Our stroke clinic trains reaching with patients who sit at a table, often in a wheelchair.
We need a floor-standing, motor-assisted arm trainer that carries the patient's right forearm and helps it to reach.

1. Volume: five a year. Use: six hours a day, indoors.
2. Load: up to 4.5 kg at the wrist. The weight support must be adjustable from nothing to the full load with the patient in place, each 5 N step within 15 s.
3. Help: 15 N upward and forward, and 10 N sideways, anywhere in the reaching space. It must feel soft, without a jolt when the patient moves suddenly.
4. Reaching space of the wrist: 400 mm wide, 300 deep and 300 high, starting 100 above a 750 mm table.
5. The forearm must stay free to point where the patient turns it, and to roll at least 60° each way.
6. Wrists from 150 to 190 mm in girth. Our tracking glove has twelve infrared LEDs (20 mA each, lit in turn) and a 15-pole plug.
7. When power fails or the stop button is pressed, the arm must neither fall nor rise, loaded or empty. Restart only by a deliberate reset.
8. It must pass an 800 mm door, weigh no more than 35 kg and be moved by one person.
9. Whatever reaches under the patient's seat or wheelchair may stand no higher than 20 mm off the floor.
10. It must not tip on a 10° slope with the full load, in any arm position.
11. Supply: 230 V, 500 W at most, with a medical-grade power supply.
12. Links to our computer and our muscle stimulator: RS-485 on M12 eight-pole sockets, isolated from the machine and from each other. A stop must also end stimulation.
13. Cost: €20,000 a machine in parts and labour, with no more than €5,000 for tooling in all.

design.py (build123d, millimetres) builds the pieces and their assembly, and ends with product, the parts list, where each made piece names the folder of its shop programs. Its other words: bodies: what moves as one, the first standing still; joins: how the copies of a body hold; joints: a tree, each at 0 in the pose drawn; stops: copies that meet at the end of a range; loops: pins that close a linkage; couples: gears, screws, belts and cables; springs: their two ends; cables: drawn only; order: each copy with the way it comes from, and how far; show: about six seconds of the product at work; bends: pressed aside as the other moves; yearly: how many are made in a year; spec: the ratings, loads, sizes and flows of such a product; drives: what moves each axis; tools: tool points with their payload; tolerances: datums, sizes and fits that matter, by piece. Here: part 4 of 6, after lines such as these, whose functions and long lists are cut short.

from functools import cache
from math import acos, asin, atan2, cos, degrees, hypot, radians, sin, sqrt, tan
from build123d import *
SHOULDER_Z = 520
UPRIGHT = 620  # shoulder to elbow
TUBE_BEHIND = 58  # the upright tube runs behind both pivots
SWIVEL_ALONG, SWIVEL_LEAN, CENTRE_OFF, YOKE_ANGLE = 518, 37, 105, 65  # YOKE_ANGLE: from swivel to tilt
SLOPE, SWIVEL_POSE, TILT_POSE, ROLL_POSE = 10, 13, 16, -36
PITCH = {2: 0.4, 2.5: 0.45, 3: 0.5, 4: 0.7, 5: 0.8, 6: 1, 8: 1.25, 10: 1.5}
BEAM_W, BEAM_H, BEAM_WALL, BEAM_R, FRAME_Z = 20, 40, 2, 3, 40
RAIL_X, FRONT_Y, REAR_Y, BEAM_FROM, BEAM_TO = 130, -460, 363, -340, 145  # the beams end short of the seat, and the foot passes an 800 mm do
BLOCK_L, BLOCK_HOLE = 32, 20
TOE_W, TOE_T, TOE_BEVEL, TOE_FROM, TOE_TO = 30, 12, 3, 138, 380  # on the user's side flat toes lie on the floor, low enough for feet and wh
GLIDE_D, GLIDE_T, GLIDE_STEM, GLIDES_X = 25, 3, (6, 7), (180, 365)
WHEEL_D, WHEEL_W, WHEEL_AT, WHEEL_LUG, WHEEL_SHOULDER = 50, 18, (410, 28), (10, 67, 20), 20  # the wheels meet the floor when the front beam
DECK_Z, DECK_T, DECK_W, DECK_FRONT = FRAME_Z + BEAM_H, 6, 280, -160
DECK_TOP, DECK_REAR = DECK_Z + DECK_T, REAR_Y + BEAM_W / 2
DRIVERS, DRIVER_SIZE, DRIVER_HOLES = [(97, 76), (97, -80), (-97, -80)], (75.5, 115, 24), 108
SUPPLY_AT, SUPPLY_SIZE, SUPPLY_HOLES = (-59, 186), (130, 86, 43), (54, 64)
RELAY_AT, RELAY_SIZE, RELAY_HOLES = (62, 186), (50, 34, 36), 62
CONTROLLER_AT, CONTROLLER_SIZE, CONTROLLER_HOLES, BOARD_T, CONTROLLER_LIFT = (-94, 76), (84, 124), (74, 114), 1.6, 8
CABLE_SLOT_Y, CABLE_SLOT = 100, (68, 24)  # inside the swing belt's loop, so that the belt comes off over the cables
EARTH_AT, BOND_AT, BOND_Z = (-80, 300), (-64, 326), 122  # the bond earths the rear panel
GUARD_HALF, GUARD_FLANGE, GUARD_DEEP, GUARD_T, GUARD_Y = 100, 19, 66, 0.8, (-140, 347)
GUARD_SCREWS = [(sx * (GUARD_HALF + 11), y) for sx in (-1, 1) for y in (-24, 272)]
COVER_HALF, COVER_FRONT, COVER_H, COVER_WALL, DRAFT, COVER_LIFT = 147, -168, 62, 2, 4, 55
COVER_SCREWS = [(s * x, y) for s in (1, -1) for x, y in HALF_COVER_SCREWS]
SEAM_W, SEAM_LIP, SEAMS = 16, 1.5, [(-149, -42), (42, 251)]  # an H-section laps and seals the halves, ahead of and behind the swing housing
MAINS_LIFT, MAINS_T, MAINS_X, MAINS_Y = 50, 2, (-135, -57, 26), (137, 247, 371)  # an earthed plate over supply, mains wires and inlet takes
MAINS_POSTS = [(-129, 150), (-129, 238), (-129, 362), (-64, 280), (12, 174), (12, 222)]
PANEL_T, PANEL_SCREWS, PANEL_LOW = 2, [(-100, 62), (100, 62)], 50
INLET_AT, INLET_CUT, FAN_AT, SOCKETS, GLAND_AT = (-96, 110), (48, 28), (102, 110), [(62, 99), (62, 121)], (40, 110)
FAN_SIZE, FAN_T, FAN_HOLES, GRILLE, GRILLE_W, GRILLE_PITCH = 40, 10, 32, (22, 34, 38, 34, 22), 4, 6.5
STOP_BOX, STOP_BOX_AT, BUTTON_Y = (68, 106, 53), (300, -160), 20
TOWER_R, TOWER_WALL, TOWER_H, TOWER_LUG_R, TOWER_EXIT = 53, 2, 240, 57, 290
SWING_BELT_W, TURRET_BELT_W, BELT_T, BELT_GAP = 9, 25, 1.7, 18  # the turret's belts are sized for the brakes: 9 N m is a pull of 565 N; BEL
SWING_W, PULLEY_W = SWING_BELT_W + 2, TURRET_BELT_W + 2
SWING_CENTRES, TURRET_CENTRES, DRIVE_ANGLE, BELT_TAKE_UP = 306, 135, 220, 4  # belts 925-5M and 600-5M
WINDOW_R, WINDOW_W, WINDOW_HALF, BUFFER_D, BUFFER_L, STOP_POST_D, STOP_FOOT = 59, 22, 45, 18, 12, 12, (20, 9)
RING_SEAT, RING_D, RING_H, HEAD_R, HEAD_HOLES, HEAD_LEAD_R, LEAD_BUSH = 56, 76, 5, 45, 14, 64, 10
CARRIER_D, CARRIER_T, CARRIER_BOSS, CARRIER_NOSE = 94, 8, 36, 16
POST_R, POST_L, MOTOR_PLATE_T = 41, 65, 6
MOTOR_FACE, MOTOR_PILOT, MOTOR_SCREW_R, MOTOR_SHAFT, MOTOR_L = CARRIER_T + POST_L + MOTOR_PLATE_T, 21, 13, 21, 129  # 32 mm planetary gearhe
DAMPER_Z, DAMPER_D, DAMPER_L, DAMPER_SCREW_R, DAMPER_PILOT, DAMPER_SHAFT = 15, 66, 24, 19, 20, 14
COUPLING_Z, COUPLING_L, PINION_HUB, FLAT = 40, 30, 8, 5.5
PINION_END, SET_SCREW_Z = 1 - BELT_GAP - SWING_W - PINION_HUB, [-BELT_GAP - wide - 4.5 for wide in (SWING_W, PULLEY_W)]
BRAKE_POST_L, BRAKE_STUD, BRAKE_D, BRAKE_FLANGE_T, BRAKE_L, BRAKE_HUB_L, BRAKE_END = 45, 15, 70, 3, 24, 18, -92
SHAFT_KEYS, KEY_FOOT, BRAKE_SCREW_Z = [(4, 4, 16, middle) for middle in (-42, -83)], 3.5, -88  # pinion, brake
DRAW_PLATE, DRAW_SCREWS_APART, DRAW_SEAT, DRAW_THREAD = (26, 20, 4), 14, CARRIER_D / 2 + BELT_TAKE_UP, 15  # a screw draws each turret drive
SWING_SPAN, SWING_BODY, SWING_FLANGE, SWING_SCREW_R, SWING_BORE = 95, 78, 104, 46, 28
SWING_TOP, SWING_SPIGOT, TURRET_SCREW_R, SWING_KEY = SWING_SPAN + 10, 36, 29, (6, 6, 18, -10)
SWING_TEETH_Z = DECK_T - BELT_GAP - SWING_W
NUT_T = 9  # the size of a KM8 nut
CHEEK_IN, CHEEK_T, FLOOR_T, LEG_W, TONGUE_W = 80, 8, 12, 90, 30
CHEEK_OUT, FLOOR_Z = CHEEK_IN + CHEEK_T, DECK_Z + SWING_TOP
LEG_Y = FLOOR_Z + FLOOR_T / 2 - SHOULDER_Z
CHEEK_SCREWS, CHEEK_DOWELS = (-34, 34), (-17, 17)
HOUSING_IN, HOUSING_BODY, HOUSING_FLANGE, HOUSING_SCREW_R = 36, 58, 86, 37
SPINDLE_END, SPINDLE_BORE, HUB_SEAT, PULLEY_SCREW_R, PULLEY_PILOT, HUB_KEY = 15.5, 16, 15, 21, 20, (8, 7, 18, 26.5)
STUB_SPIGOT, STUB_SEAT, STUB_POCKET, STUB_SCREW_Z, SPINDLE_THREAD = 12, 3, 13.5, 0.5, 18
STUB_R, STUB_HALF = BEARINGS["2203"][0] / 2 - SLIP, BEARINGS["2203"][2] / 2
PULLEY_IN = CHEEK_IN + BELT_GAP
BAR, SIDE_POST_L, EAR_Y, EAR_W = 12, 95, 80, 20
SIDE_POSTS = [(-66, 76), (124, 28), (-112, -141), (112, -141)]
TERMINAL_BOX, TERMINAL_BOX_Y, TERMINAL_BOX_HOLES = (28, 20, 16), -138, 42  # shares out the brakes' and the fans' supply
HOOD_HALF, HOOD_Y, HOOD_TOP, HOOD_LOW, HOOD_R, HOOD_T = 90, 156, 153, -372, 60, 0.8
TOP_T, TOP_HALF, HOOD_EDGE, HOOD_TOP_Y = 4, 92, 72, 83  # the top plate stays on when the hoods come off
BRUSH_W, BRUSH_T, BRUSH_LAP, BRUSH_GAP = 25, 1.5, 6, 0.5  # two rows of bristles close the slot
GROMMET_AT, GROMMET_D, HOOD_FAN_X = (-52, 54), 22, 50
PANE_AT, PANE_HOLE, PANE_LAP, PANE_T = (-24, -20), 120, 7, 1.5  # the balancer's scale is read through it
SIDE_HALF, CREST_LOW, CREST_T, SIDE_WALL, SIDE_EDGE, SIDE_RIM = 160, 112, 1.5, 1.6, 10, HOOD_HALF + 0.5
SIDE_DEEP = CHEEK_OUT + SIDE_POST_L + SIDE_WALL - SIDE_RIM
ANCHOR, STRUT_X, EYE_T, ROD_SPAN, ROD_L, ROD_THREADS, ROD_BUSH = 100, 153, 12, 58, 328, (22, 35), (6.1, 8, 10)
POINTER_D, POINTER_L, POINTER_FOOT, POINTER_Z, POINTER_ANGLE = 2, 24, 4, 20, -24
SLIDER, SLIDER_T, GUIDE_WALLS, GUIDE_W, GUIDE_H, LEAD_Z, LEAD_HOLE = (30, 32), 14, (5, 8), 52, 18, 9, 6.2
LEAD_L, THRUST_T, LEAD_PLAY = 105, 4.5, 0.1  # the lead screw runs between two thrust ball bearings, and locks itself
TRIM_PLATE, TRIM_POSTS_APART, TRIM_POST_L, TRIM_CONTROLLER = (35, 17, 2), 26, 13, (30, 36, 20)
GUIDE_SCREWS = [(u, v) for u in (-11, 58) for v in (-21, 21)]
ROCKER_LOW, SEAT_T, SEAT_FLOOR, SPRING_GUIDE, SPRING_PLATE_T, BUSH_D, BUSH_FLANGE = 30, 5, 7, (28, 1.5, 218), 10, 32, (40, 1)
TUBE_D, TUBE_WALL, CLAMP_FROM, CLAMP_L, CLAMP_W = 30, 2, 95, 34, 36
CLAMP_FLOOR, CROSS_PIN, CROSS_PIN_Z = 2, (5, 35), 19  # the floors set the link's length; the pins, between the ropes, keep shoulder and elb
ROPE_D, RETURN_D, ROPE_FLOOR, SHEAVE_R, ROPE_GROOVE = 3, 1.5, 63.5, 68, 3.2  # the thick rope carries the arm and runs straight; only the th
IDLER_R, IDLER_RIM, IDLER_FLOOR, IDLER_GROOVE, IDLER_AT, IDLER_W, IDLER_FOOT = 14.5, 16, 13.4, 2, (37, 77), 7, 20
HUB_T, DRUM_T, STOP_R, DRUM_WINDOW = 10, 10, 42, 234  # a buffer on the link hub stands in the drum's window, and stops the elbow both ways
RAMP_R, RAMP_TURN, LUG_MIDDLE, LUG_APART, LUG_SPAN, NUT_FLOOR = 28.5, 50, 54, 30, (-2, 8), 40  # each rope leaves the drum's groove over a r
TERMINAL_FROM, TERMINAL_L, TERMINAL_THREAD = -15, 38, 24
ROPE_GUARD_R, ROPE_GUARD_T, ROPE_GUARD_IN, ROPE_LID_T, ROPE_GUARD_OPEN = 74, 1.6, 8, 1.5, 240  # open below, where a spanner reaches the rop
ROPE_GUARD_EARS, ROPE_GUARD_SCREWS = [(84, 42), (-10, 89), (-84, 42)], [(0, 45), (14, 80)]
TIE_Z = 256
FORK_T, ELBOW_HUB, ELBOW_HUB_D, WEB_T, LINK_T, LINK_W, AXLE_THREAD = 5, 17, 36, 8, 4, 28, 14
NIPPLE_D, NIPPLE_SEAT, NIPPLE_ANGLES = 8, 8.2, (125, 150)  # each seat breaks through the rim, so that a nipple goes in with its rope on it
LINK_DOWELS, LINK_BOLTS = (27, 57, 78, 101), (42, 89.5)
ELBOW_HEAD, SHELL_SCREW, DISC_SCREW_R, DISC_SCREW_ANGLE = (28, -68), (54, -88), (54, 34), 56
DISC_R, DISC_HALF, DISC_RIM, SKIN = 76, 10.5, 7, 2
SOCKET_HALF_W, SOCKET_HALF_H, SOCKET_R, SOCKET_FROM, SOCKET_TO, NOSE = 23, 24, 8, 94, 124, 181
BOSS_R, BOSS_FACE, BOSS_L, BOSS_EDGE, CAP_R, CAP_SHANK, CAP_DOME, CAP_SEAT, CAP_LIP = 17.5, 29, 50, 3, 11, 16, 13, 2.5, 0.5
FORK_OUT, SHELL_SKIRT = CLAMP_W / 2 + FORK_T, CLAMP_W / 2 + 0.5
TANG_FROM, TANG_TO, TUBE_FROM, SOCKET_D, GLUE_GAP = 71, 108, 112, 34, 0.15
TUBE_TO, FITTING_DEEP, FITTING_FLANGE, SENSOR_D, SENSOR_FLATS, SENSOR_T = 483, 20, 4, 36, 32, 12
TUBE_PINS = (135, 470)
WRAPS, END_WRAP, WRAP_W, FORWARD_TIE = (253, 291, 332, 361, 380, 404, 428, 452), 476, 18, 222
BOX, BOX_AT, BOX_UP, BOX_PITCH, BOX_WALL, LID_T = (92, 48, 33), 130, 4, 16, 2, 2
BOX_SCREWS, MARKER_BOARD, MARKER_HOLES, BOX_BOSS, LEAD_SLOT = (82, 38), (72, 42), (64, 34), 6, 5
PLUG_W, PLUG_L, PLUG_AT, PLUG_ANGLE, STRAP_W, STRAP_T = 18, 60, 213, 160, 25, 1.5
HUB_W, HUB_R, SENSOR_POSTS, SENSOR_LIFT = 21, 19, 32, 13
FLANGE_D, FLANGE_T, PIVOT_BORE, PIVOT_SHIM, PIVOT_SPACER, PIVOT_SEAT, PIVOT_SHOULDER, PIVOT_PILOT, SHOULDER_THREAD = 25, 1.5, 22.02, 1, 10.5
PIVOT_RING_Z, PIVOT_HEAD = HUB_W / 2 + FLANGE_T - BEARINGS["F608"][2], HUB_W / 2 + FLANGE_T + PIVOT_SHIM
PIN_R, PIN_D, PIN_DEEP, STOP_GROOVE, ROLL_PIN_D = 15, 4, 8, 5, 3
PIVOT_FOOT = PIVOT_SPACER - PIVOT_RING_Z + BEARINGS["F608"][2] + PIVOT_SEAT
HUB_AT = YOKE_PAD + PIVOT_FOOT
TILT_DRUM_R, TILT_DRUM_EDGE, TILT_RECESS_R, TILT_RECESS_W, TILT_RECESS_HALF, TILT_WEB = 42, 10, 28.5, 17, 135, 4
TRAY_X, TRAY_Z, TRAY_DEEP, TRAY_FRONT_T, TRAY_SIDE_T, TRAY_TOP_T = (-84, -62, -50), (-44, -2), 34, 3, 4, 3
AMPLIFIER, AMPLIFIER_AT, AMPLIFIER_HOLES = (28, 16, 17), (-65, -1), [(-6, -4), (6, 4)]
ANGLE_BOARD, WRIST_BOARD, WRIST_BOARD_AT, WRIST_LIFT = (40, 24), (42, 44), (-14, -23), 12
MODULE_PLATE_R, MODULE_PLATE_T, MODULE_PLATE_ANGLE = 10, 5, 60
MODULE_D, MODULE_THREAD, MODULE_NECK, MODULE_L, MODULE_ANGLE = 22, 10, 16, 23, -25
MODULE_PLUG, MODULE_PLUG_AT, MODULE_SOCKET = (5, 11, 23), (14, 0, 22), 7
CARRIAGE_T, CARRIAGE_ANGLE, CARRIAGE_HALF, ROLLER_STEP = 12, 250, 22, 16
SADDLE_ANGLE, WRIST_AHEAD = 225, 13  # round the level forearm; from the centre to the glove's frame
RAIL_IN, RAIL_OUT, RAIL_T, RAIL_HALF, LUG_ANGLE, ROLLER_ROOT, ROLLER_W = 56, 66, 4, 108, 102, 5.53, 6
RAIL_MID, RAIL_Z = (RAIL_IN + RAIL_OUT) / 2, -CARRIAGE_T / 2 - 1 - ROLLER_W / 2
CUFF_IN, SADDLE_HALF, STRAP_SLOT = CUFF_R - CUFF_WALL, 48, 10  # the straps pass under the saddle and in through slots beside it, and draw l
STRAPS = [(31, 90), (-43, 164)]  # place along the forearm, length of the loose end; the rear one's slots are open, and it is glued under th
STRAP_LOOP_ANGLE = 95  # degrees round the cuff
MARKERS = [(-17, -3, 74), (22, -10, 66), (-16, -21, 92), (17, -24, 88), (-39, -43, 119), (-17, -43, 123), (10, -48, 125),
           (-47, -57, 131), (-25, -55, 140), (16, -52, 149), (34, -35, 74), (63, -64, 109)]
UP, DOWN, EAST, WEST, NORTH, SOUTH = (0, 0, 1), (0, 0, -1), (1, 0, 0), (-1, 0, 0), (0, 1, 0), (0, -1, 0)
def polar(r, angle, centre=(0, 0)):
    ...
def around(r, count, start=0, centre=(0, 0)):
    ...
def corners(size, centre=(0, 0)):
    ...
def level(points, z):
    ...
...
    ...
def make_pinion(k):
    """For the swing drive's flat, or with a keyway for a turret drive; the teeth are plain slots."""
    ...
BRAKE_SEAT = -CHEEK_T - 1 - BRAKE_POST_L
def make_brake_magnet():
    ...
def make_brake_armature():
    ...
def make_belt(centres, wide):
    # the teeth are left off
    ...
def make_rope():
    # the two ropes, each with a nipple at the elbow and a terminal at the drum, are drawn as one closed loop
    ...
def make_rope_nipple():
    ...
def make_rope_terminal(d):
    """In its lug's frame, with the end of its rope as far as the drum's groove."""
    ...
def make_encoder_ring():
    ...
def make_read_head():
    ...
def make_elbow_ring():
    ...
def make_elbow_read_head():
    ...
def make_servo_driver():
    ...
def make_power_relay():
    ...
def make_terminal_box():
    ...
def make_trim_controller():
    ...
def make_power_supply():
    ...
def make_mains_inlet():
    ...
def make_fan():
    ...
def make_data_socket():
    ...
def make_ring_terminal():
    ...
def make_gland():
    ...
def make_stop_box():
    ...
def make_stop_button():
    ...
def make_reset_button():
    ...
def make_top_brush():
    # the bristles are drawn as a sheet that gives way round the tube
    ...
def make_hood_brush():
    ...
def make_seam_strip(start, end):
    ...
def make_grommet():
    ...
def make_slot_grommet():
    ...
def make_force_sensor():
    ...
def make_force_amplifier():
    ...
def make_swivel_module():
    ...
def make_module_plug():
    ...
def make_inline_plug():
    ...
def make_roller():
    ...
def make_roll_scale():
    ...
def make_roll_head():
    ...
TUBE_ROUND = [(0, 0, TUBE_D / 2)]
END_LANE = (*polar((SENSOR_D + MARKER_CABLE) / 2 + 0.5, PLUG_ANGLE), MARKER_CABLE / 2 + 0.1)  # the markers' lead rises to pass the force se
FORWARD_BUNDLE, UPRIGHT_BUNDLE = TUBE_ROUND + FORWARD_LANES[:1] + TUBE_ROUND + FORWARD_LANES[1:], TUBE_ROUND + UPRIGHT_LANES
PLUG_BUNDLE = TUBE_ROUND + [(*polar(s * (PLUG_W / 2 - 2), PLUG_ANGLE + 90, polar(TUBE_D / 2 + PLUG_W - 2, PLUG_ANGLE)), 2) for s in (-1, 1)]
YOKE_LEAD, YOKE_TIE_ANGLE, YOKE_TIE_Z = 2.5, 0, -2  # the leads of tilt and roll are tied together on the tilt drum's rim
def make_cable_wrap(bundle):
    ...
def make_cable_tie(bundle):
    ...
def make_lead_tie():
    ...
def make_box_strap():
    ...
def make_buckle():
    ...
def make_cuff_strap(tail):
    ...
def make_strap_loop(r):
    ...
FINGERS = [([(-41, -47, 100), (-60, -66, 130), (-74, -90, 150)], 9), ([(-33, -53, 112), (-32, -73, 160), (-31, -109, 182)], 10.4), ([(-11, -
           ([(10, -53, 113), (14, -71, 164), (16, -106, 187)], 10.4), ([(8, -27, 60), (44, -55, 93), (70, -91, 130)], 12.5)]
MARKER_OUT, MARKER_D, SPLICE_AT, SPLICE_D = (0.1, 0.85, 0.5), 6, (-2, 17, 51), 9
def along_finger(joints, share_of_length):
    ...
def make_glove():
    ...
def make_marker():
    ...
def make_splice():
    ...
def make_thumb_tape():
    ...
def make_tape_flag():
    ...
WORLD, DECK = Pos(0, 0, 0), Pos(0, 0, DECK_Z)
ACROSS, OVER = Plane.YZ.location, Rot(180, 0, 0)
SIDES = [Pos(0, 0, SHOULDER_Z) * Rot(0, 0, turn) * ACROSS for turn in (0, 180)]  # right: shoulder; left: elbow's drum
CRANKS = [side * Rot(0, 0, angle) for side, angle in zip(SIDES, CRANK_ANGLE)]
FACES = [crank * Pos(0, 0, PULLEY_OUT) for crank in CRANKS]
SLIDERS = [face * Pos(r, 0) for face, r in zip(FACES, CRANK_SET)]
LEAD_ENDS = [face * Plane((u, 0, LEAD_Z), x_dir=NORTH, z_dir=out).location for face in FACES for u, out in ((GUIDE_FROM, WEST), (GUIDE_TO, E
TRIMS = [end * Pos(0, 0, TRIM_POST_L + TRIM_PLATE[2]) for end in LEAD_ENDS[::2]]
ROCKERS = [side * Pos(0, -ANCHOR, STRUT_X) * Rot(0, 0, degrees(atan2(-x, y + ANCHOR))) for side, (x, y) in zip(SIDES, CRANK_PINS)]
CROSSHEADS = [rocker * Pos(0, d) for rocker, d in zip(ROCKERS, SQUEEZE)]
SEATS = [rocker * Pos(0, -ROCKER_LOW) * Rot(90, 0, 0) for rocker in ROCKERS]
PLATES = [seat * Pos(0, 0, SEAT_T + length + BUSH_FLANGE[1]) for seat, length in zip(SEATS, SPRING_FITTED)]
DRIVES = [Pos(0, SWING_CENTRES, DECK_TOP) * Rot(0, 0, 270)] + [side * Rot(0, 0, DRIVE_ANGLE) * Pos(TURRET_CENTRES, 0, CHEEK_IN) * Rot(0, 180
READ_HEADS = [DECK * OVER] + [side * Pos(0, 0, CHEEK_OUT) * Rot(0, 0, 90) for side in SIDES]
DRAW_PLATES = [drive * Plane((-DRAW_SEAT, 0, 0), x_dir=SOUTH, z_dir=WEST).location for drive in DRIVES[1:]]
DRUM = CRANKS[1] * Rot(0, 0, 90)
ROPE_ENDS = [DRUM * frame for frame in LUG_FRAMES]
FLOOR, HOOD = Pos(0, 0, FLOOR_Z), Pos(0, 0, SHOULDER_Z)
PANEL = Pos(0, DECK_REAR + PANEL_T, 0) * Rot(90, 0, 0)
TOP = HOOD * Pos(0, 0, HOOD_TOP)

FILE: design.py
FANS = [PANEL * Pos(*FAN_AT, PANEL_T), Pos(0, SWING_CENTRES, DECK_TOP + TOWER_H - TOWER_WALL) * OVER] + [HOOD * plane.location for plane in HOOD_FANS.values()]
(JUNCTION, TRIM_STATION), STOP_STATION = [side * Pos(0, TERMINAL_BOX_Y, CHEEK_IN) * OVER for side in SIDES], Pos(*STOP_BOX_AT)
BOND = PANEL * Pos(BOND_AT[0], BOND_Z, PANEL_T) * Rot(0, 0, 270)
STOP_POSTS = [DECK * Pos(*at) * OVER for at in SWING_BUFFERS] + [SIDES[0] * Pos(*at, CHEEK_OUT) for at in SHOULDER_BUFFERS] + [SIDES[0] * Pos(*DRUM_STOP, CLAMP_W / 2) * OVER]
ELBOW_Z, UPRIGHT_FOOT = SHOULDER_Z + UPRIGHT, Pos(0, TUBE_BEHIND, SHOULDER_Z + CLAMP_FROM + CLAMP_FLOOR)
FORK = Pos(0, 0, ELBOW_Z) * ACROSS
CLAMP_DOWEL_PLACES = [SIDES[0] * Pos(*at, FORK_OUT) * OVER for at in CLAMP_DOWELS] + [FORK * Pos(*at) * face * Pos(0, 0, -FORK_OUT) for face in (OVER, WORLD) for at in FORK_DOWELS]
IDLERS = [SIDES[0] * Pos(*IDLER_AT), FORK * Pos(*FORK_IDLER)]
LINK = Pos(0, 0, ELBOW_Z) * Rot(SLOPE, 0, 0)
DISC, ALONG = LINK * ACROSS, LINK * Rot(90, 0, 0)
MARKER_BOX = LINK * Pos(-SOCKET_HALF_W - STRAP_T, -BOX_AT, BOX_UP) * Rot(BOX_PITCH, 0, 180) * ACROSS
PLUG = ALONG * Rot(0, 0, PLUG_ANGLE) * Pos((TUBE_D + PLUG_W) / 2, 0, PLUG_AT)
SENSOR, TIP = ALONG * Rot(0, 0, SWIVEL_LEAN) * Pos(0, 0, FITTING_TOP), LINK * Pos(0, -SWIVEL_ALONG)
HEAD = TIP * HEAD_ON_TIP
WRIST_FACE = TIP * Pos(TRAY_X[0] - WRIST_LIFT, *WRIST_BOARD_AT) * Rot(0, 0, 180) * ACROSS
AMPLIFIER_PLACE, EYE_PLACE = TIP * Pos(*AMPLIFIER_AT, TRAY_Z[1]), TIP * Pos(0, TRAY_FRONT) * Rot(90, 0, 0)
BRIDGE, MODULE = (HEAD * Pos(0, 0, HUB_W / 2 + SENSOR_LIFT) * Rot(0, 0, angle) for angle in (MODULE_PLATE_ANGLE, MODULE_ANGLE))
YOKE = HEAD * Pos(0, 0, -HUB_AT) * Rot(0, 0, SWIVEL_POSE) * Rot(90, 0, 0)
CARRIAGE = YOKE * Rot(0, 0, YOKE_ANGLE - 90) * Rot(TILT_POSE, 0, 0)
TILT = CARRIAGE * Pos(-HUB_AT, 0) * Rot(0, -90, 0)
PIVOTS = [HEAD, TILT]
PIVOT_BEARINGS = [pivot * place for pivot in PIVOTS for place in (Pos(0, 0, PIVOT_RING_Z), Pos(0, 0, PIVOT_RING_Z - PIVOT_SPACER) * OVER)]
ANGLE_FACE = TILT * Pos(0, 0, HUB_W / 2 + SENSOR_LIFT + BOARD_T) * OVER
ROLL_GUIDE = CARRIAGE * Rot(0, 0, CARRIAGE_ANGLE)
CUFF = ROLL_GUIDE * Rot(0, 0, ROLL_POSE)
FOREARM = CUFF * Rot(0, 0, -SADDLE_ANGLE)
WRIST = FOREARM * Pos(0, 0, WRIST_AHEAD)
LEAD_R = TILT_DRUM_R + YOKE_LEAD / 2 + 1
LEAD_TIE = TILT * Rot(0, 0, YOKE_TIE_ANGLE) * Pos(LEAD_R, 0, YOKE_TIE_Z) * Rot(90, 0, 0)
ELBOW_READER = FORK * Rot(0, 0, ELBOW_HEAD[1]) * Pos(ELBOW_HEAD[0], 0, -CLAMP_W / 2)
THUMB = along_finger(FINGERS[-1][0], 0.45).location
STRAP_LOOPS = FOREARM * Rot(0, 0, STRAP_LOOP_ANGLE)
BEAMS_Y = (FRONT_Y, REAR_Y)
FEET, TOES = [(BEAM_FROM - BLOCK_HOLE, y) for y in BEAMS_Y], [Pos(0, y, GLIDE_T) for y in BEAMS_Y]
WHEELS = [Pos(s * (RAIL_X + WHEEL_LUG[0] / 2), *WHEEL_AT) * Rot(0, 90 * s, 0) for s in (-1, 1)]
BEAM_Z = FRAME_Z + BEAM_H / 2


def on(frames, shape, points=((0, 0, 0),), out=UP):
    """Copies of a shape, or of a standard part by its name, on points of each frame; their z looks toward out."""
    shape = standard(shape) if isinstance(shape, str) else shape
    places = [Pos(*point) for point in points] if out == UP else seats(points, out)
    return [frame * place * shape for frame in (frames if isinstance(frames, list) else [frames]) for place in places]


def up_axis(*heights):
    return [(0, 0, z) for z in heights]


def both_faces(frame):
    return [frame, frame * OVER]


if __name__ == "__main__":
    assembly = Compound(children=[
        *[Pos(s * RAIL_X, RAIL_MID_Y, BEAM_Z) * Rot(0, 0, 90) * rail for rail in [make_rail()] for s in (-1, 1)],  # Rail
        Pos(0, FRONT_Y, BEAM_Z) * make_front_beam(),  # Front beam-1
        Pos(0, REAR_Y, BEAM_Z) * make_rear_beam(),  # Rear beam-1
        *on([Pos(BEAM_FROM, y, BEAM_Z) * Rot(0, 0, 180) for y in BEAMS_Y], make_foot_block()),  # Foot block
        *on(WORLD, make_levelling_foot(), level(FEET, 0)),  # Levelling foot
        *on(WORLD, "Foot nut", level(FEET, FRAME_Z), DOWN),  # Foot nut
        *on(TOES, make_toe()),  # Toe
        *on(TOES, make_toe_post(), [(BEAM_TO + BEAM_W / 2, 0, TOE_T)]),  # Toe post
        *on(TOES, make_glide(), GLIDE_HOLES),  # Glide
        *on(WORLD, make_wheel_lug(), [(s * RAIL_X, REAR_Y - BEAM_W / 2, FRAME_Z - WHEEL_LUG[2] / 2) for s in (-1, 1)]),  # Wheel lug
        *on(WHEELS, make_transport_wheel(), up_axis(WHEEL_SHOULDER / 2)),  # Transport wheel
        *on(WHEELS, make_shoulder_screw(WHEEL_SHOULDER), up_axis(WHEEL_SHOULDER)),  # Wheel axle
        DECK * make_base_plate(),  # Base plate-1
        *on(WORLD, "Rail bolt", level(RAIL_BOLTS, DECK_TOP)),  # Rail bolt
        *on(WORLD, "Rail sleeve", level(RAIL_BOLTS, FRAME_Z)),  # Rail sleeve
        *on(WORLD, "Rail nut", level(RAIL_BOLTS, FRAME_Z), DOWN),  # Rail nut
        DECK * make_belt_guard(),  # Belt guard-1
        *on(DECK, "Guard screw", level(GUARD_SCREWS, -GUARD_T), DOWN),  # Guard screw
        *on(WORLD, make_servo_driver(), level(DRIVERS, DECK_TOP)),  # Servo driver
        Pos(*RELAY_AT, DECK_TOP) * make_power_relay(),  # Power relay-1
        *on(WORLD, "Driver screw", level(DRIVER_SCREWS + RELAY_SCREWS, DECK_TOP + 2)),  # Driver screw
        Pos(*SUPPLY_AT, DECK_TOP) * make_power_supply(),  # Power supply-1
        *on(DECK, "Supply screw", level(corners(SUPPLY_HOLES, SUPPLY_AT), 0), DOWN),  # Supply screw
        *on(WORLD, "Controller post", level(corners(CONTROLLER_HOLES, CONTROLLER_AT), DECK_TOP)),  # Controller post
        Pos(*CONTROLLER_AT, DECK_TOP + CONTROLLER_LIFT) * make_controller_board(),  # Controller board-1
        *on(WORLD, "Controller screw", level(corners(CONTROLLER_HOLES, CONTROLLER_AT), DECK_TOP + CONTROLLER_LIFT + BOARD_T)),  # Controller screw
        *on([Pos(*EARTH_AT, DECK_TOP) * Rot(0, 0, 180), Pos(*BOND_AT, DECK_TOP) * Rot(0, 0, 90), BOND], make_ring_terminal()),  # Earth terminal
        *on(WORLD, "Earth screw", level([EARTH_AT, BOND_AT], DECK_TOP + 2)),  # Earth screw
        *on(BOND, "Bond screw", up_axis(-PANEL_T), DOWN),  # Bond screw
        *on(BOND, "Bond nut", up_axis(2)),  # Bond nut
        DECK * Pos(0, CABLE_SLOT_Y) * make_slot_grommet(),  # Slot grommet-1
        PANEL * make_rear_panel(),  # Rear panel-1
        *on(PANEL, "Panel screw", level(PANEL_SCREWS, 0), DOWN),  # Panel screw
        PANEL * Pos(*INLET_AT) * OVER * make_mains_inlet(),  # Mains inlet-1
        *on(FANS, make_fan()),  # Fan
        *on([fan * Pos(0, 0, -t) for fan, t in zip(FANS, (PANEL_T, TOWER_WALL, HOOD_T, HOOD_T))], "Fan screw", level(FAN_SCREWS, 0), DOWN),  # Fan screw
        *on(FANS, "Fan nut", level(FAN_SCREWS, FAN_T)),  # Fan nut
        *on(PANEL, make_data_socket(), level(SOCKETS, 0), DOWN),  # Data socket
        *on(PANEL, make_nut(12, 15, 3), level(SOCKETS, PANEL_T)),  # Socket nut
        *on(PANEL, make_gland(), level([GLAND_AT], 0), DOWN),  # Cable gland
        *on(PANEL, make_nut(12, 15, 3), level([GLAND_AT], PANEL_T)),  # Gland nut
        STOP_STATION * make_stop_box(),  # Stop box-1
        STOP_STATION * Pos(0, -BUTTON_Y, STOP_BOX[2]) * make_stop_button(),  # Stop button-1
        STOP_STATION * Pos(0, BUTTON_Y, STOP_BOX[2]) * make_reset_button(),  # Reset button-1
        Pos(0, SWING_CENTRES, DECK_TOP) * make_drive_cover(),  # Drive cover-1
        *on(DECK, "Drive cover screw", level(TOWER_SCREWS, 0), DOWN),  # Drive cover screw
        *on(WORLD, "Mains cover post", level(MAINS_POSTS, DECK_TOP)),  # Mains cover post
        Pos(0, 0, DECK_TOP + MAINS_LIFT) * make_mains_cover(),  # Mains cover-1
        *on(WORLD, "Mains cover screw", level(MAINS_POSTS, DECK_TOP + MAINS_LIFT + MAINS_T)),  # Mains cover screw
        *on(WORLD, "Cover post", level(COVER_SCREWS, DECK_TOP)),  # Cover post
        Pos(0, 0, DECK_TOP + COVER_LIFT + COVER_WALL - COVER_H) * make_right_base_cover(),  # Right base cover-1
        Pos(0, 0, DECK_TOP + COVER_LIFT + COVER_WALL - COVER_H) * make_left_base_cover(),  # Left base cover-1
        Pos(0, 0, DECK_TOP + COVER_LIFT) * make_seam_strip(*SEAMS[0]),  # Front seam strip-1
        Pos(0, 0, DECK_TOP + COVER_LIFT) * make_seam_strip(*SEAMS[1]),  # Rear seam strip-1
        *on(WORLD, "Base cover screw", level(COVER_SCREWS, DECK_TOP + COVER_LIFT + COVER_WALL)),  # Base cover screw

        DECK * make_swing_housing(),  # Swing housing-1
        *on(DECK, "Swing housing screw", level(SWING_SCREWS, 0), DOWN),  # Swing housing screw
        *on(DECK, make_outer_ring("7008"), up_axis(0, SWING_SPAN - 15)),  # Swing bearing outer
        *on(DECK, make_inner_ring("7008"), up_axis(0, SWING_SPAN - 15)),  # Swing bearing inner
        DECK * make_swing_spindle(),  # Swing spindle-1
        DECK * make_key(SWING_KEY, 16.5),  # Swing key-1
        DECK * make_swing_pulley(),  # Swing pulley-1
        DECK * Pos(0, 0, SWING_TEETH_Z - NUT_T) * make_locknut(),  # Locknut-1
        *on(STOP_POSTS, make_stop_post()),  # Stop post
        *on(STOP_POSTS, "Buffer", up_axis(STOP_FOOT[1])),  # Buffer
        *on([post * Pos(0, 0, -t) for post, t in zip(STOP_POSTS, (DECK_T, DECK_T, CHEEK_T, CHEEK_T))], "Stop post screw", out=DOWN),  # Stop post screw
        *on([DECK * Pos(0, 0, SWING_RING_Z)] + [side * Pos(0, 0, PULLEY_IN - RING_H) for side in SIDES], make_encoder_ring()),  # Encoder ring
        *on(READ_HEADS, make_read_head()),  # Encoder read head
        *on(READ_HEADS, "Read head screw", level(HEAD_SCREWS, 5.5)),  # Read head screw
        *on([head * Pos(HEAD_LEAD_R, 0, -t) for head, t in zip(READ_HEADS, (DECK_T, CHEEK_T, CHEEK_T))], "Lead bush"),  # Lead bush

        *on(DRIVES, make_damper_carrier()),  # Damper carrier
        *on(DRIVES, make_outer_ring("6001"), up_axis(-CARRIER_NOSE, 0)),  # Pinion bearing outer
        *on(DRIVES, make_inner_ring("6001"), up_axis(-CARRIER_NOSE, 0)),  # Pinion bearing inner
        DRIVES[0] * make_pinion_shaft(),  # Pinion shaft-1
        *on(DRIVES[1:], make_brake_shaft()),  # Brake shaft
        *on(DRIVES[1:], make_key((*SHAFT_KEYS[0][:3], 0), KEY_FOOT), up_axis(*[key[3] for key in SHAFT_KEYS])),  # Shaft key
        *on(DRIVES, "Pinion spacer", up_axis(8 - CARRIER_NOSE)),  # Pinion spacer
        *on(DRIVES, "Pinion shim", up_axis(-CARRIER_NOSE - 1)),  # Pinion shim
        DRIVES[0] * make_pinion(0),  # Pinion-1
        *on(DRIVES[1:], make_pinion(1)),  # Turret pinion
        *on(DRIVES[0], "Set screw", [(FLAT + 5, 0, SET_SCREW_Z[0])], EAST) + on(DRIVES[1:], "Set screw", [(0, 11, z) for z in (SET_SCREW_Z[1], BRAKE_SCREW_Z)], NORTH),  # Set screw
        *on(DRIVES, make_damper_case(), up_axis(DAMPER_Z)),  # Damper case
        *on(DRIVES, make_damper_rotor(), up_axis(DAMPER_Z)),  # Damper rotor
        *on(DRIVES, "Damper screw", level(DAMPER_SCREWS, DAMPER_Z - 4.98), DOWN),  # Damper screw
        *on(DRIVES, make_coupling(), up_axis(COUPLING_Z)),  # Coupling
        *on(DRIVES, "Drive post", level(POSTS, CARRIER_T)),  # Drive post
        *on(DRIVES, make_motor_plate(), up_axis(MOTOR_FACE - MOTOR_PLATE_T)),  # Motor plate
        *on(DRIVES, "Post screw", level(POSTS, MOTOR_FACE)),  # Post screw
        *on(DRIVES, make_gearmotor(), up_axis(MOTOR_FACE)),  # Gearmotor
        *on(DRIVES, make_gearmotor_shaft(), up_axis(MOTOR_FACE)),  # Gearmotor shaft
        *on(DRIVES, "Motor screw", level(MOTOR_SCREWS, MOTOR_FACE - MOTOR_PLATE_T), DOWN),  # Motor screw
        *on([drive * Pos(0, 0, -t) for drive, t in zip(DRIVES, (DECK_T, CHEEK_T, CHEEK_T))], "Carrier washer", level(CARRIER_SCREWS, 0), DOWN),  # Carrier washer
        *on(DRIVES[0], "Carrier screw", level(CARRIER_SCREWS, -DECK_T - 1), DOWN),  # Carrier screw
        *on(DRIVES[1:], make_spacer(5, BRAKE_POST_L, 8, BRAKE_STUD), level(CARRIER_SCREWS, -CHEEK_T - 1), DOWN),  # Brake post
        *on(DRIVES[1:], make_brake_magnet()),  # Brake magnet
        *on(DRIVES[1:], make_brake_armature()),  # Brake armature
        *on(DRIVES[1:], "Brake screw", level(CARRIER_SCREWS, BRAKE_SEAT - BRAKE_FLANGE_T), DOWN),  # Brake screw
        *on(DRIVES[0], make_belt(SWING_CENTRES, SWING_BELT_W), up_axis(-BELT_GAP - SWING_W / 2)),  # Swing belt
        *on(DRIVES[1:], make_belt(TURRET_CENTRES, TURRET_BELT_W), up_axis(-BELT_GAP - PULLEY_W / 2)),  # Turret belt
        *on(DRAW_PLATES, make_draw_plate()),  # Draw plate
        *on(DRAW_PLATES, "Draw plate screw", level(DRAW_PLATE_SCREWS, DRAW_PLATE[2])),  # Draw plate screw
        *on(DRAW_PLATES, "Draw screw", [(*DRAW_SCREW, DRAW_PLATE[2])]),  # Draw screw

        FLOOR * make_turret_plate(),  # Turret plate-1
        *on(FLOOR, "Turret screw", level(around(TURRET_SCREW_R, 6), FLOOR_T)),  # Turret screw
        *on(SIDES, make_cheek(), up_axis(CHEEK_IN)),  # Cheek
        *on(SIDES, "Cheek dowel", [(x, LEG_Y, CHEEK_OUT - 19.5) for x in CHEEK_DOWELS]),  # Cheek dowel
        *on([HOOD * Pos(0, y, z) * Rot(0, 0, 180 * (y < 0)) for y, z in HOOD_BARS], make_cross_bar()),  # Cross bar
        *on(SIDES, "Cheek screw", level(CHEEK_BOLTS, CHEEK_OUT)),  # Cheek screw
        JUNCTION * make_terminal_box(),  # Terminal box-1
        *on(JUNCTION, "Terminal box screw", [(x, 0, 2) for x, _ in TERMINAL_BOX_SCREWS]),  # Terminal box screw
        TRIM_STATION * make_trim_controller(),  # Trim controller-1
        *on(TRIM_STATION, "Trim controller screw", [(x, 0, 2) for x, _ in TERMINAL_BOX_SCREWS]),  # Trim controller screw
        SIDES[0] * Pos(0, -ANCHOR) * make_anchor_bar(),  # Anchor bar-1
        *on(SIDES, make_shoulder_housing()),  # Shoulder housing
        *on(SIDES, "Housing screw", level(around(HOUSING_SCREW_R, 4, 45), CHEEK_IN - 7), DOWN),  # Housing screw
        *on(SIDES, make_outer_ring("6005"), up_axis(HOUSING_IN, CHEEK_OUT - 12)),  # Shoulder bearing outer
        *on(SIDES, make_inner_ring("6005"), up_axis(HOUSING_IN, CHEEK_OUT - 12)),  # Shoulder bearing inner
        *on(SIDES, make_spindle_spacer()),  # Spindle spacer
        *on(CRANKS, make_shoulder_spindle()),  # Shoulder spindle
        *on([SIDES[0], DRUM], make_key(HUB_KEY, 8.5)),  # Hub key
        *on(SIDES[1], make_end_washer()),  # End washer
        *on(SIDES[1], "Hub screw", up_axis(HUB_SEAT - 5.96), DOWN),  # Hub screw
        SIDES[0] * make_drum_stub(),  # Drum stub-1
        *on(SIDES[0], "Stub screw", up_axis(STUB_SCREW_Z), DOWN),  # Stub screw
        *on(SIDES[1], make_outer_ring("2203"), up_axis(-STUB_HALF)),  # Drum bearing outer
        *on(SIDES[1], make_inner_ring("2203"), up_axis(-STUB_HALF)),  # Drum bearing inner
        *on(CRANKS, make_joint_pulley(), up_axis(PULLEY_IN)),  # Joint pulley
        *on(CRANKS, "Pulley dowel", [(*PULLEY_DOWEL, PULLEY_IN - 6)]),  # Pulley dowel
        *on(CRANKS, "Pulley screw", level(around(PULLEY_SCREW_R, 4), PULLEY_IN + 6)),  # Pulley screw

        FACES[0] * make_crank_guide(),  # Crank guide-1
        FACES[1] * make_elbow_crank_guide(),  # Elbow crank guide-1
        *on(FACES, "Guide screw", level(GUIDE_SCREWS, GUIDE_H)),  # Guide screw
        *on(SLIDERS, make_crank_block()),  # Crank block
        *on(SLIDERS, "Pointer", [(*polar(POINTER_FOOT, POINTER_ANGLE), POINTER_Z)], POINTER_WAY),  # Pointer
        *on(LEAD_ENDS[::2], make_screw("ISO4762", 6, LEAD_L), up_axis(THRUST_T)),  # Lead screw
        *on(LEAD_ENDS, make_thrust_ring()),  # Thrust bearing seat
        *on(LEAD_ENDS, make_thrust_ring(), up_axis(THRUST_T), DOWN),  # Thrust bearing runner
        *on(LEAD_ENDS[1::2], "Lead screw nut", up_axis(THRUST_T + LEAD_PLAY)),  # Lead screw nut
        *on(LEAD_ENDS[::2], "Trim post", level(TRIM_POSTS, 0)),  # Trim post
        *on(TRIMS, make_trim_motor_plate(), up_axis(-TRIM_PLATE[2])),  # Trim motor plate
        *on(TRIMS, "Trim plate screw", level(TRIM_POSTS, 0)),  # Trim plate screw
        *on(TRIMS, make_trim_motor()),  # Trim motor
        *on(TRIMS, make_trim_motor_shaft()),  # Trim motor shaft
        *on(TRIMS, "Trim motor screw", level(TRIM_SCREWS, -TRIM_PLATE[2]), DOWN),  # Trim motor screw
        *on(CROSSHEADS, make_crosshead()),  # Crosshead
        *on(ROCKERS, make_rocker()),  # Rocker
        *on(ROCKERS, "Rod bush", [(x, -ROCKER_LOW, 0) for x, _ in RODS], NORTH),  # Rod bush
        *on(CROSSHEADS + ROCKERS, make_outer_ring("6001"), up_axis(-4)),  # Eye bearing outer
        *on(CROSSHEADS + ROCKERS, make_inner_ring("6001"), up_axis(-4)),  # Eye bearing inner
        *on(CROSSHEADS + ROCKERS, "Eye washer", up_axis(4)),  # Eye washer
        *on(CROSSHEADS + ROCKERS, "Eye bearing screw", up_axis(5.2)),  # Eye bearing screw
        *on(SEATS, make_spring_seat()),  # Spring seat
        *on(SEATS, "Seat screw", up_axis(SEAT_FLOOR)),  # Seat screw
        *on(SEATS, make_spring_guide(), up_axis(SEAT_T)),  # Spring guide
        SEATS[0] * Pos(0, 0, SEAT_T) * make_shoulder_spring(),  # Shoulder spring-1
        SEATS[1] * Pos(0, 0, SEAT_T) * make_elbow_spring(),  # Elbow spring-1
        *on(PLATES, make_spring_plate()),  # Spring plate
        *on(PLATES, make_bush()),  # Guide bush
        *on(CROSSHEADS, make_tie_rod(), [(x, 10, 0) for x, _ in RODS], NORTH),  # Tie rod
        *on(PLATES, "Rod nut", level(RODS, -5.2) + level(RODS, SPRING_PLATE_T)),  # Rod nut

        TOP * Pos(0, 0, -TOP_T) * make_top_plate(),  # Top plate-1
        *on(TOP, "Top plate screw", level(TOP_SCREWS, -0.02)),  # Top plate screw
        *on([TOP * Pos(0, 0, -TOP_T - BRUSH_T / 2) * Rot(0, turn, 0) for turn in (0, 180)], make_top_brush()),  # Top brush
        TOP * Pos(*GROMMET_AT) * make_grommet(),  # Grommet-1
        HOOD * make_front_hood(),  # Front hood-1
        HOOD * make_rear_hood(),  # Rear hood-1
        *on(HOOD, make_hood_brush(), [(s * (BRUSH_W + BRUSH_GAP) / 2, 0, 0) for s in (1, -1)]),  # Hood brush
        *[copy for out in (NORTH, SOUTH) for copy in on(HOOD, "Hood screw", [(x, out[1] * (HOOD_Y + HOOD_T), z) for x, z in HOOD_SCREWS], out)],  # Hood screw
        *on(TOP, "Hood top screw", level(HOOD_TOP_SCREWS[-1] + HOOD_TOP_SCREWS[1], HOOD_T)),  # Hood top screw
        *on(SIDES, "Side post", level(SIDE_POSTS, CHEEK_OUT)),  # Side post
        SIDES[0] * Pos(0, 0, SIDE_RIM) * make_right_side_cover(),  # Right side cover-1
        SIDES[1] * Pos(0, 0, SIDE_RIM) * make_left_side_cover(),  # Left side cover-1
        *on(SIDES[0], make_crest(), up_axis(SIDE_RIM, -SIDE_RIM - CREST_T)),  # Crest

        *on(SIDES, make_window_pane(), [(*PANE_AT, CHEEK_OUT + SIDE_POST_L - PANE_T)]),  # Window pane
        *on(SIDES, "Side cover screw", level(SIDE_POSTS, SIDE_RIM + SIDE_DEEP)),  # Side cover screw

        SIDES[0] * make_link_hub(),  # Link hub-1
        *on(STOP_POSTS[-1], "Drum stop screw", up_axis(-HUB_T), DOWN),  # Drum stop screw
        DRUM * make_rope_drum(),  # Rope drum-1
        ROPE_ENDS[0] * make_rope_terminal(ROPE_D),  # Rope terminal-1
        ROPE_ENDS[1] * make_rope_terminal(RETURN_D),  # Return terminal-1
        *on(ROPE_ENDS, "Terminal nut", [(TERMINAL_X, LUG_SPAN[1], 0)], NORTH),  # Terminal nut
        *on(ROPE_ENDS, "Terminal locknut", [(TERMINAL_X, LUG_SPAN[1] + NUTS["Terminal nut"][3], 0)], NORTH),  # Terminal locknut
        SIDES[0] * make_rope_guard(),  # Rope guard-1
        *on(SIDES[0], "Rope guard screw", level(ROPE_GUARD_SCREWS, CLAMP_W / 2 - ROPE_GUARD_T), DOWN),  # Rope guard screw
        SIDES[0] * Pos(0, 0, -ROPE_GUARD_IN - ROPE_LID_T) * make_rope_guard_lid(),  # Rope guard lid-1
        *on(SIDES[0], "Guard lid screw", level(ROPE_GUARD_EARS, -ROPE_GUARD_IN - ROPE_LID_T), DOWN),  # Guard lid screw
        *on([Pos(0, TUBE_BEHIND, SHOULDER_Z + CLAMP_FROM) * Rot(0, 0, 90), Pos(0, TUBE_BEHIND, ELBOW_Z - CLAMP_FROM) * Rot(0, 0, 90) * OVER], make_tube_clamp()),  # Tube clamp
        *on(CLAMP_DOWEL_PLACES, "Clamp dowel"),  # Clamp dowel
        *on(SIDES[0], "Clamp screw", level(CLAMP_BOLTS, -CLAMP_W / 2), DOWN),  # Clamp screw
        UPRIGHT_FOOT * make_upright_tube(),  # Upright tube-1
        *on(UPRIGHT_FOOT, "Upright pin", [(-CROSS_PIN[1] / 2, 0, z) for z in CROSS_PIN_HOLES], EAST),  # Upright pin
        *on(IDLERS, make_idler()),  # Idler
        *on(IDLERS, make_outer_ring("625"), up_axis(-2.5)),  # Idler bearing outer
        *on(IDLERS, make_inner_ring("625"), up_axis(-2.5)),  # Idler bearing inner
        IDLERS[0] * make_idler_post(),  # Idler post-1
        *on(both_faces(IDLERS[1]), "Idler spacer", up_axis(2.5)),  # Idler spacer
        *on(IDLERS[0], "Idler screw", up_axis(-2.5), DOWN),  # Idler screw
        *on(IDLERS[1], "Idler bolt", up_axis(FORK_OUT)),  # Idler bolt
        *on(IDLERS[1], "Idler nut", up_axis(-FORK_OUT), DOWN),  # Idler nut
        SIDES[0] * make_rope(),  # Rope-1
        Pos(0, TUBE_BEHIND, SHOULDER_Z + TIE_Z) * make_cable_tie(UPRIGHT_BUNDLE),  # Upright cable tie-1

        *on(FORK, make_fork_plate(), up_axis(CLAMP_W / 2, -FORK_OUT)),  # Fork plate
        *on(FORK, "Fork bolt", level(FORK_BOLTS, FORK_OUT)),  # Fork bolt
        *on(FORK, "Fork nut", level(FORK_BOLTS, -FORK_OUT), DOWN),  # Fork nut
        FORK * make_elbow_axle(),  # Elbow axle-1
        FORK * make_axle_spacer(),  # Axle spacer-1
        *on(both_faces(FORK), "Axle shim", up_axis(ELBOW_HUB)),  # Axle shim
        *on(both_faces(FORK), make_outer_ring("6001"), up_axis(ELBOW_HUB - 8)),  # Elbow bearing outer
        *on(both_faces(FORK), make_inner_ring("6001"), up_axis(ELBOW_HUB - 8)),  # Elbow bearing inner
        FORK * make_right_elbow_shell(),  # Right elbow shell-1
        FORK * make_left_elbow_shell(),  # Left elbow shell-1
        *[copy for out in (UP, DOWN) for copy in on(FORK, "Shell screw", [(*SHELL_SCREW, out[2] * (FORK_OUT + SKIN))], out)],  # Shell screw
        *on(both_faces(FORK), make_pivot_cap(), up_axis(FORK_OUT)),  # Pivot cap
        *on(both_faces(FORK), "Pivot screw", up_axis(BOSS_FACE + CAP_SEAT)),  # Pivot screw
        ELBOW_READER * make_elbow_read_head(),  # Elbow read head-1
        *on(ELBOW_READER, "Elbow head screw", [(0, s * 7, 5.5) for s in (-1, 1)]),  # Elbow head screw
        FORK * Pos(0, 0, -ELBOW_HUB) * make_elbow_ring(),  # Elbow encoder ring-1

        DISC * make_elbow_pulley(),  # Elbow pulley-1
        *on([DISC * Rot(0, 0, angle) for angle in NIPPLE_ANGLES], make_rope_nipple()),  # Rope nipple
        *on(both_faces(DISC), make_link_plate(), up_axis(WEB_T / 2)),  # Link plate
        *on(DISC, "Link dowel", [(-s, 0, -8) for s in LINK_DOWELS]),  # Link dowel
        *on(DISC, "Link bolt", [(-s, 0, WEB_T / 2 + LINK_T) for s in LINK_BOLTS]),  # Link bolt
        *on(DISC, "Link nut", [(-s, 0, -WEB_T / 2 - LINK_T) for s in LINK_BOLTS], DOWN),  # Link nut
        DISC * make_right_disc_cover(),  # Right disc cover-1
        DISC * make_left_disc_cover(),  # Left disc cover-1
        *[copy for out, at in zip((UP, DOWN), DISC_SCREWS) for copy in on(DISC, "Disc screw", level(at, out[2] * (DISC_HALF - 0.04)), out)],  # Disc screw
        ALONG * make_tube_socket(),  # Tube socket-1
        ALONG * Pos(0, 0, TUBE_FROM) * make_forward_tube(),  # Forward tube-1
        ALONG * make_end_fitting(),  # End fitting-1
        *on(ALONG, "Tube pin", [(-16, 0, TUBE_PINS[0])], EAST),  # Tube pin
        *on(ALONG, "Fitting pin", [(-14, 0, TUBE_PINS[1])], EAST),  # Fitting pin
        *on(ALONG, make_cable_wrap(FORWARD_BUNDLE), up_axis(*WRAPS)),  # Cable wrap
        ALONG * Pos(0, 0, END_WRAP) * make_cable_wrap(TUBE_ROUND + [END_LANE]),  # End wrap-1
        ALONG * Pos(0, 0, FORWARD_TIE) * make_cable_tie(PLUG_BUNDLE),  # Forward cable tie-1
        MARKER_BOX * make_marker_box(),  # Marker box-1
        MARKER_BOX * Pos(0, 0, BOX_WALL + BOX_BOSS) * make_marker_board(),  # Marker board-1
        *on(MARKER_BOX, "Marker board screw", level(corners(MARKER_HOLES), BOX_WALL + BOX_BOSS + BOARD_T)),  # Marker board screw
        MARKER_BOX * Pos(0, 0, BOX[2]) * make_box_lid(),  # Box lid-1
        *on(MARKER_BOX, "Lid screw", level(corners(BOX_SCREWS), BOX[2] + LID_T)),  # Lid screw
        ALONG * Pos(0, 0, (SOCKET_FROM + SOCKET_TO) / 2) * make_box_strap(),  # Box strap-1
        LINK * Pos(10, -(SOCKET_FROM + SOCKET_TO) / 2, SOCKET_HALF_H + STRAP_T) * make_buckle(),  # Buckle-1
        PLUG * make_inline_plug(),  # Inline plug-1

        SENSOR * make_force_sensor(),  # Force sensor-1
        *on(SENSOR, "Sensor screw", level(SENSOR_BASE, SENSOR_T - 4)),  # Sensor screw
        HEAD * make_gimbal_head(),  # Gimbal head-1
        *on(HEAD, "Head screw", TOOL_SCREWS, SOUTH),  # Head screw
        BRIDGE * make_module_plate(),  # Module plate-1
        *on(BRIDGE, "Module screw", level(ANGLE_HOLES, MODULE_PLATE_T)),  # Module screw
        MODULE * make_swivel_module(),  # Swivel module-1
        MODULE * Pos(0, 0, MODULE_PLATE_T) * make_nut(MODULE_THREAD, 16, 8),  # Module nut-1
        MODULE * Pos(*MODULE_PLUG_AT) * make_module_plug(),  # Module plug-1
        TIP * make_board_tray(),  # Board tray-1
        *on(TIP, "Tray screw", TRAY_SCREWS, SOUTH),  # Tray screw
        AMPLIFIER_PLACE * make_force_amplifier(),  # Force amplifier-1
        *on(AMPLIFIER_PLACE, "Amplifier screw", level(AMPLIFIER_HOLES, -TRAY_TOP_T), DOWN),  # Amplifier screw
        EYE_PLACE * make_calibration_eye(),  # Calibration eye-1
        *on(EYE_PLACE, "Eye screw", EYE_HOLES, WEST),  # Eye screw
        *on(TIP, "Wrist board post", WRIST_POSTS, WEST),  # Wrist board post
        WRIST_FACE * make_wrist_board(),  # Wrist board-1
        *on(WRIST_FACE, "Wrist board screw", level(WRIST_BOARD_HOLES, BOARD_T)),  # Wrist board screw
        *on(PIVOT_BEARINGS, make_outer_ring("F608")),  # Gimbal bearing outer
        *on(PIVOT_BEARINGS, make_inner_ring("F608")),  # Gimbal bearing inner
        *on(PIVOTS, "Pivot shim", up_axis(PIVOT_HEAD - PIVOT_SHIM)),  # Pivot shim
        *on(PIVOTS, "Pivot spacer", up_axis(PIVOT_RING_Z - PIVOT_SPACER)),  # Pivot spacer
        *on(PIVOTS, "Pivot washer", up_axis(-PIVOT_FOOT)),  # Pivot washer
        *on(PIVOTS, make_shoulder_screw(PIVOT_SHOULDER), up_axis(PIVOT_HEAD)),  # Gimbal pivot
        *on(PIVOTS, "Magnet", up_axis(PIVOT_HEAD + 5.5)),  # Magnet
        *on(HEAD, "Angle board post", level(MODULE_POSTS, HUB_W / 2)) + on(TILT, "Angle board post", level(ANGLE_HOLES, HUB_W / 2)),  # Angle board post
        YOKE * make_yoke(),  # Yoke-1
        *on([YOKE * Plane(pin, z_dir=out).location for out, _, pin in YOKE_FEET], "Gimbal stop pin", up_axis(-PIN_DEEP)),  # Gimbal stop pin
        TILT * make_tilt_drum(),  # Tilt drum-1
        ANGLE_FACE * make_angle_board(),  # Angle board-1
        *on(ANGLE_FACE, "Angle board screw", level(ANGLE_HOLES, 0), DOWN),  # Angle board screw
        LEAD_TIE * make_lead_tie(),  # Yoke cable tie-1
        CARRIAGE * make_carriage(),  # Carriage-1
        *on(CARRIAGE, "Carriage screw", CARRIAGE_SCREWS, SOUTH),  # Carriage screw
        *on(CARRIAGE, "Roller shim", level(ROLLERS, -CARRIAGE_T / 2), DOWN),  # Roller shim
        *on(CARRIAGE, make_roller(), level(ROLLERS, RAIL_Z)),  # Roller
        *on(CARRIAGE, "Roller screw", level(FIXED_ROLLERS, RAIL_Z - ROLLER_W / 2), DOWN),  # Roller screw
        *on(CARRIAGE, "Roller bolt", level(SET_ROLLERS, RAIL_Z - ROLLER_W / 2), DOWN),  # Roller bolt
        *on(CARRIAGE, "Roller nut", level(SET_ROLLERS, CARRIAGE_T / 2)),  # Roller nut
        ROLL_GUIDE * Pos(RAIL_MID, 0, CARRIAGE_T / 2) * make_roll_head(),  # Roll read head-1
        *on(CARRIAGE, "Roll head screw", level(ROLL_HEAD_SCREWS, CARRIAGE_T / 2 + 3)),  # Roll head screw
        CUFF * Pos(0, 0, RAIL_Z) * make_roll_ring(),  # Roll ring-1
        CUFF * Pos(0, 0, RAIL_Z + RAIL_T / 2) * make_roll_scale(),  # Roll scale-1
        *on(CUFF, "Roll stop pin", level(ROLL_PINS, RAIL_Z - RAIL_T / 2)),  # Roll stop pin
        CUFF * make_cuff_shell(),  # Cuff shell-1
        *on(CUFF, make_insert(), level(LUGS, RAIL_Z - RAIL_T / 2)),  # Cuff insert
        *on(CUFF, "Cuff screw", level(LUGS, RAIL_Z + RAIL_T / 2)),  # Cuff screw
        FOREARM * Rot(0, 0, 180) * make_cuff_liner(),  # Cuff liner-1
        FOREARM * Pos(0, 0, STRAPS[0][0]) * make_cuff_strap(STRAPS[0][1]),  # Wrist strap-1
        FOREARM * Pos(0, 0, STRAPS[1][0]) * make_cuff_strap(STRAPS[1][1]),  # Forearm strap-1
        STRAP_LOOPS * Pos(0, 0, STRAPS[0][0]) * make_strap_loop(CUFF_IN + STRAP_T),  # Wrist strap loop-1
        STRAP_LOOPS * Pos(0, 0, STRAPS[1][0]) * make_strap_loop(CUFF_IN + STRAP_T),  # Forearm strap loop-1
        WRIST * make_glove(),  # Glove-1
        *on(WRIST, make_marker(), MARKERS, MARKER_OUT),  # Marker
        *on(WRIST, make_splice(), [SPLICE_AT], MARKER_OUT),  # Splice
        WRIST * THUMB * make_thumb_tape(),  # Thumb tape-1
        WRIST * THUMB * make_tape_flag(),  # Tape flag-1
    ])


# ---------------------------------------------------------------- the product

ALU, SHEET, STEEL, PRINTED = "aluminium 6061-T6", "aluminium 5052-H32", "steel C45", "PETG"
BRIGHT, BLACKENED, PALE, WHITE, BLACK = "aluminium", "blackened steel", "#aebccb", "#eceef0", "#141416"
MADE = [
    (ALU, "#55595e paint", ["Rail", "Front beam", "Rear beam", "Foot block"]),
    (ALU, BRIGHT, ["Base plate", "Swing housing", "Swing pulley", "Damper carrier", "Motor plate", "Turret plate", "Cheek", "Cross bar", "Shoulder housing", "Spindle spacer", "End washer",
                   "Joint pulley", "Crank guide", "Crosshead", "Rocker", "Spring seat", "Spring guide", "Spring plate", "Rope drum", "Idler", "Tube clamp", "Fork plate",
                   "Elbow pulley", "Axle spacer", "Pivot cap", "Link plate", "Tube socket", "End fitting", "Gimbal head"]),
    ("aluminium 7075-T6", BRIGHT, ["Anchor bar", "Link hub", "Yoke", "Carriage"]),
    (ALU, "#a9abad aluminium", ["Upright tube"]),
    (ALU, WHITE + " paint", ["Forward tube"]),
    ("aluminium 7075-T6", "#3a3b3d aluminium", ["Roll ring"]),
    (SHEET, BRIGHT, ["Belt guard", "Rear panel"]),
    (SHEET, "#3a3b3d aluminium", ["Module plate"]),
    (SHEET, PALE + " paint", ["Front hood", "Rear hood"]),
    (ALU, PALE + " paint", ["Top plate"]),
    ("aluminium 7075-T6", "#3a3b3d aluminium", ["Swing spindle"]),
    (STEEL, BLACKENED, ["Pinion shaft", "Shoulder spindle", "Crank block", "Elbow axle", "Stop post"]),
    (ALU, BRIGHT, ["Draw plate"]),
    ("spring steel", "steel", ["Shoulder spring", "Elbow spring"]),
    ("ABS V0", WHITE + " plastic", ["Right base cover", "Left base cover"]),
    ("ABS", WHITE + " plastic", ["Right side cover", "Crest"]),
    ("acetal (POM)", WHITE + " plastic", ["Calibration eye"]),
    ("resin", PALE + " paint", ["Right disc cover", "Left disc cover", "Right elbow shell", "Left elbow shell", "Drive cover"]),
    (PRINTED, BLACK + " plastic", ["Marker box", "Box lid", "Cuff shell"]),
    ("foam", "#34306e foam", ["Cuff liner"]),
    ("FR4", "#1f6b3a plastic", ["Controller board", "Marker board"]),
    ("FR4", BLACK + " plastic", ["Angle board"]),
    ("FR4", "#b08a4e plastic", ["Wrist board"]),
    (ALU, BRIGHT, ["Elbow crank guide"]),
    (STEEL, BLACKENED, ["Brake shaft", "Idler post"]),
    ("stainless steel 304", "steel", ["Tie rod"]),
    (PRINTED, BLACK + " plastic", ["Rope guard"]),
    ("acrylic", "clear", ["Window pane"]),
    ("ABS", WHITE + " plastic", ["Rope guard lid"]),
    (ALU, "#55595e paint", ["Toe", "Toe post", "Wheel lug"]),
    (SHEET, BRIGHT, ["Mains cover", "Trim motor plate"]),
    (ALU, "#a9abad aluminium", ["Tilt drum", "Board tray"]),
    ("ABS", WHITE + " plastic", ["Left side cover"]),
    (STEEL, BLACKENED, ["Drum stub"]),
]


def thread(d, spans, at=((0, 0),), male=False, pitch=None):
    return [{"male": male, "d": d, "pitch": pitch or PITCH[d], "from": [x, y, spans[0]], "to": [x, y, spans[1]]} for x, y in at]


def unit(name, material, finish, grams=None, threads=None, **more):
    return {"bought": name, "material": material, "finish": finish, **({"grams": grams} if grams else {}), **({"threads": threads} if threads else {}), **more}


def bearing(name, number):
    kind = {"7008": "angular-contact ball bearing 7008, 40 x 68 x 15, sealed", "F608": "flanged ball bearing F608-2Z, 8 x 22 x 7, flange 25 x 1.5",
            "2203": "self-aligning ball bearing 2203-2RS, 17 x 40 x 16"}.get(number, f"BEARING {number}")
    grams = {"7008": (70, 120), "F608": (4, 9), "2203": (18, 72)}.get(number)
    return {f"{name} bearing {ring}": unit(kind, "steel", "steel", grams[k]) if grams else {"bought": kind} for k, ring in enumerate(("inner", "outer"))}


def set_screw_thread(outside, angle, z):
    return [{"male": False, "d": 4, "pitch": PITCH[4], "from": [*polar(outside, angle), z], "to": [*polar(6, angle), z]}]


GEARMOTOR = "DC servo motor 30 mm 24 V 60 W with 79:1 high-power planetary gearhead 32 mm, 8 N m, and 500-line encoder"
TRIM_MOTOR = "DC servo motor 16 mm 24 V 4 W with 400:1 planetary gearhead, 1.1 N m, hexagon output 5 mm, and encoder"
DAMPER = "sealed viscous rotary damper for continuous turning, 1 N m s/rad, 8 N m"
BRAKE = "permanent-magnet brake 70 mm, 9 N m, released by 24 V 18 W, with varistor"
STOP_BUTTON = "table-top emergency stop box: mushroom button with two break contacts, reset button with one make contact"
ROPES = "made-up pair of stainless steel wire ropes 7 x 19, 3 mm 5 kN and 1.5 mm 1.3 kN, each with a swaged barrel nipple 8 x 8 and a swaged terminal M6"
TERMINAL_THREADS = [{"male": True, "d": 6, "pitch": PITCH[6], "from": [TERMINAL_X, TERMINAL_FROM + TERMINAL_L, 0], "to": [TERMINAL_X, TERMINAL_FROM + TERMINAL_L - TERMINAL_THREAD, 0]}]
BOUGHT = {
    **{name: {"bought": f"{kind} {'' if kind == 'TAPPING' else 'M'}{d}x{length}"} for name, (kind, d, length) in SCREWS.items()},
    **{name: {"bought": f"{kind} M{d}"} for name, (kind, d, *_) in NUTS.items()},
    **{name: {"bought": f"ISO2338 {d}x{length}"} for name, (d, length) in DOWELS.items()},
    **{name: unit(f"hexagon spacer M{d} x {length}, male and female", "aluminium", BRIGHT, None, thread(d, (0, -d - 2), male=True) + thread(d, (length, length - min(2.4 * d, length - 2))))
       for name, (d, length, _) in SPACERS.items()},
    **{name: unit(f"shim ring DIN 988 {a} x {b} x {h}", "steel", "steel") for name, (a, b, h) in RINGS.items() if name.endswith("shim")},
    **bearing("Swing", "7008"), **bearing("Pinion", "6001"), **bearing("Shoulder", "6005"), **bearing("Eye", "6001"), **bearing("Idler", "625"), **bearing("Elbow", "6001"), **bearing("Gimbal", "F608"),
    **bearing("Drum", "2203"),
    **{name: {"bought": "{} M{}x{}".format(*SCREWS[name]), "finish": "zinc steel"} for name in ("Pivot screw", "Shell screw", "Head screw", "Tray screw")},
    "Carrier washer": {"bought": "ISO7089 M5"},
    "Eye washer": unit("large washer ISO 7093 M5", "steel", "zinc steel"),
    "Idler spacer": unit("spacer sleeve 5.2 x 8 x 15.5", "aluminium", BRIGHT),
    "Pinion spacer": unit("spacer sleeve 12 x 16 x 8", "steel", "steel"),
    "Pivot spacer": unit("spacer sleeve 8 x 12 x 10.5", "steel", "steel"),
    **{f"Thrust bearing {ring}": unit("thrust ball bearing F6-12M, 6 x 12 x 4.5, 2.2 kN static", "steel", "steel") for ring in ("seat", "runner")},
    "Lead screw": unit(f"fully threaded socket head screw M6 x {LEAD_L}, 12.9, greased", "steel", BLACKENED, None, thread(6, (-2, -LEAD_L), male=True)),
    "Pivot washer": unit("hardened spacer ring 8 x 12 x 2", "steel", "steel"),
    "Rail sleeve": unit("spacer sleeve 6.6 x 10 x 38", "aluminium", BRIGHT),
    **{name: unit(f"hardened dowel pin ISO 8734, {DOWELS[name][0]} m6 x {DOWELS[name][1]}", "hardened steel", "steel") for name in ("Gimbal stop pin", "Roll stop pin")},
    "Buffer": unit("polyurethane buffer sleeve {:g} x {} x {}, 90 Shore A".format(*RINGS["Buffer"]), "polyurethane rubber", "black rubber"),
    "Rod bush": unit("polymer plain bush 6 x 8 x 10", "acetal", "#e8e2c8 plastic"),
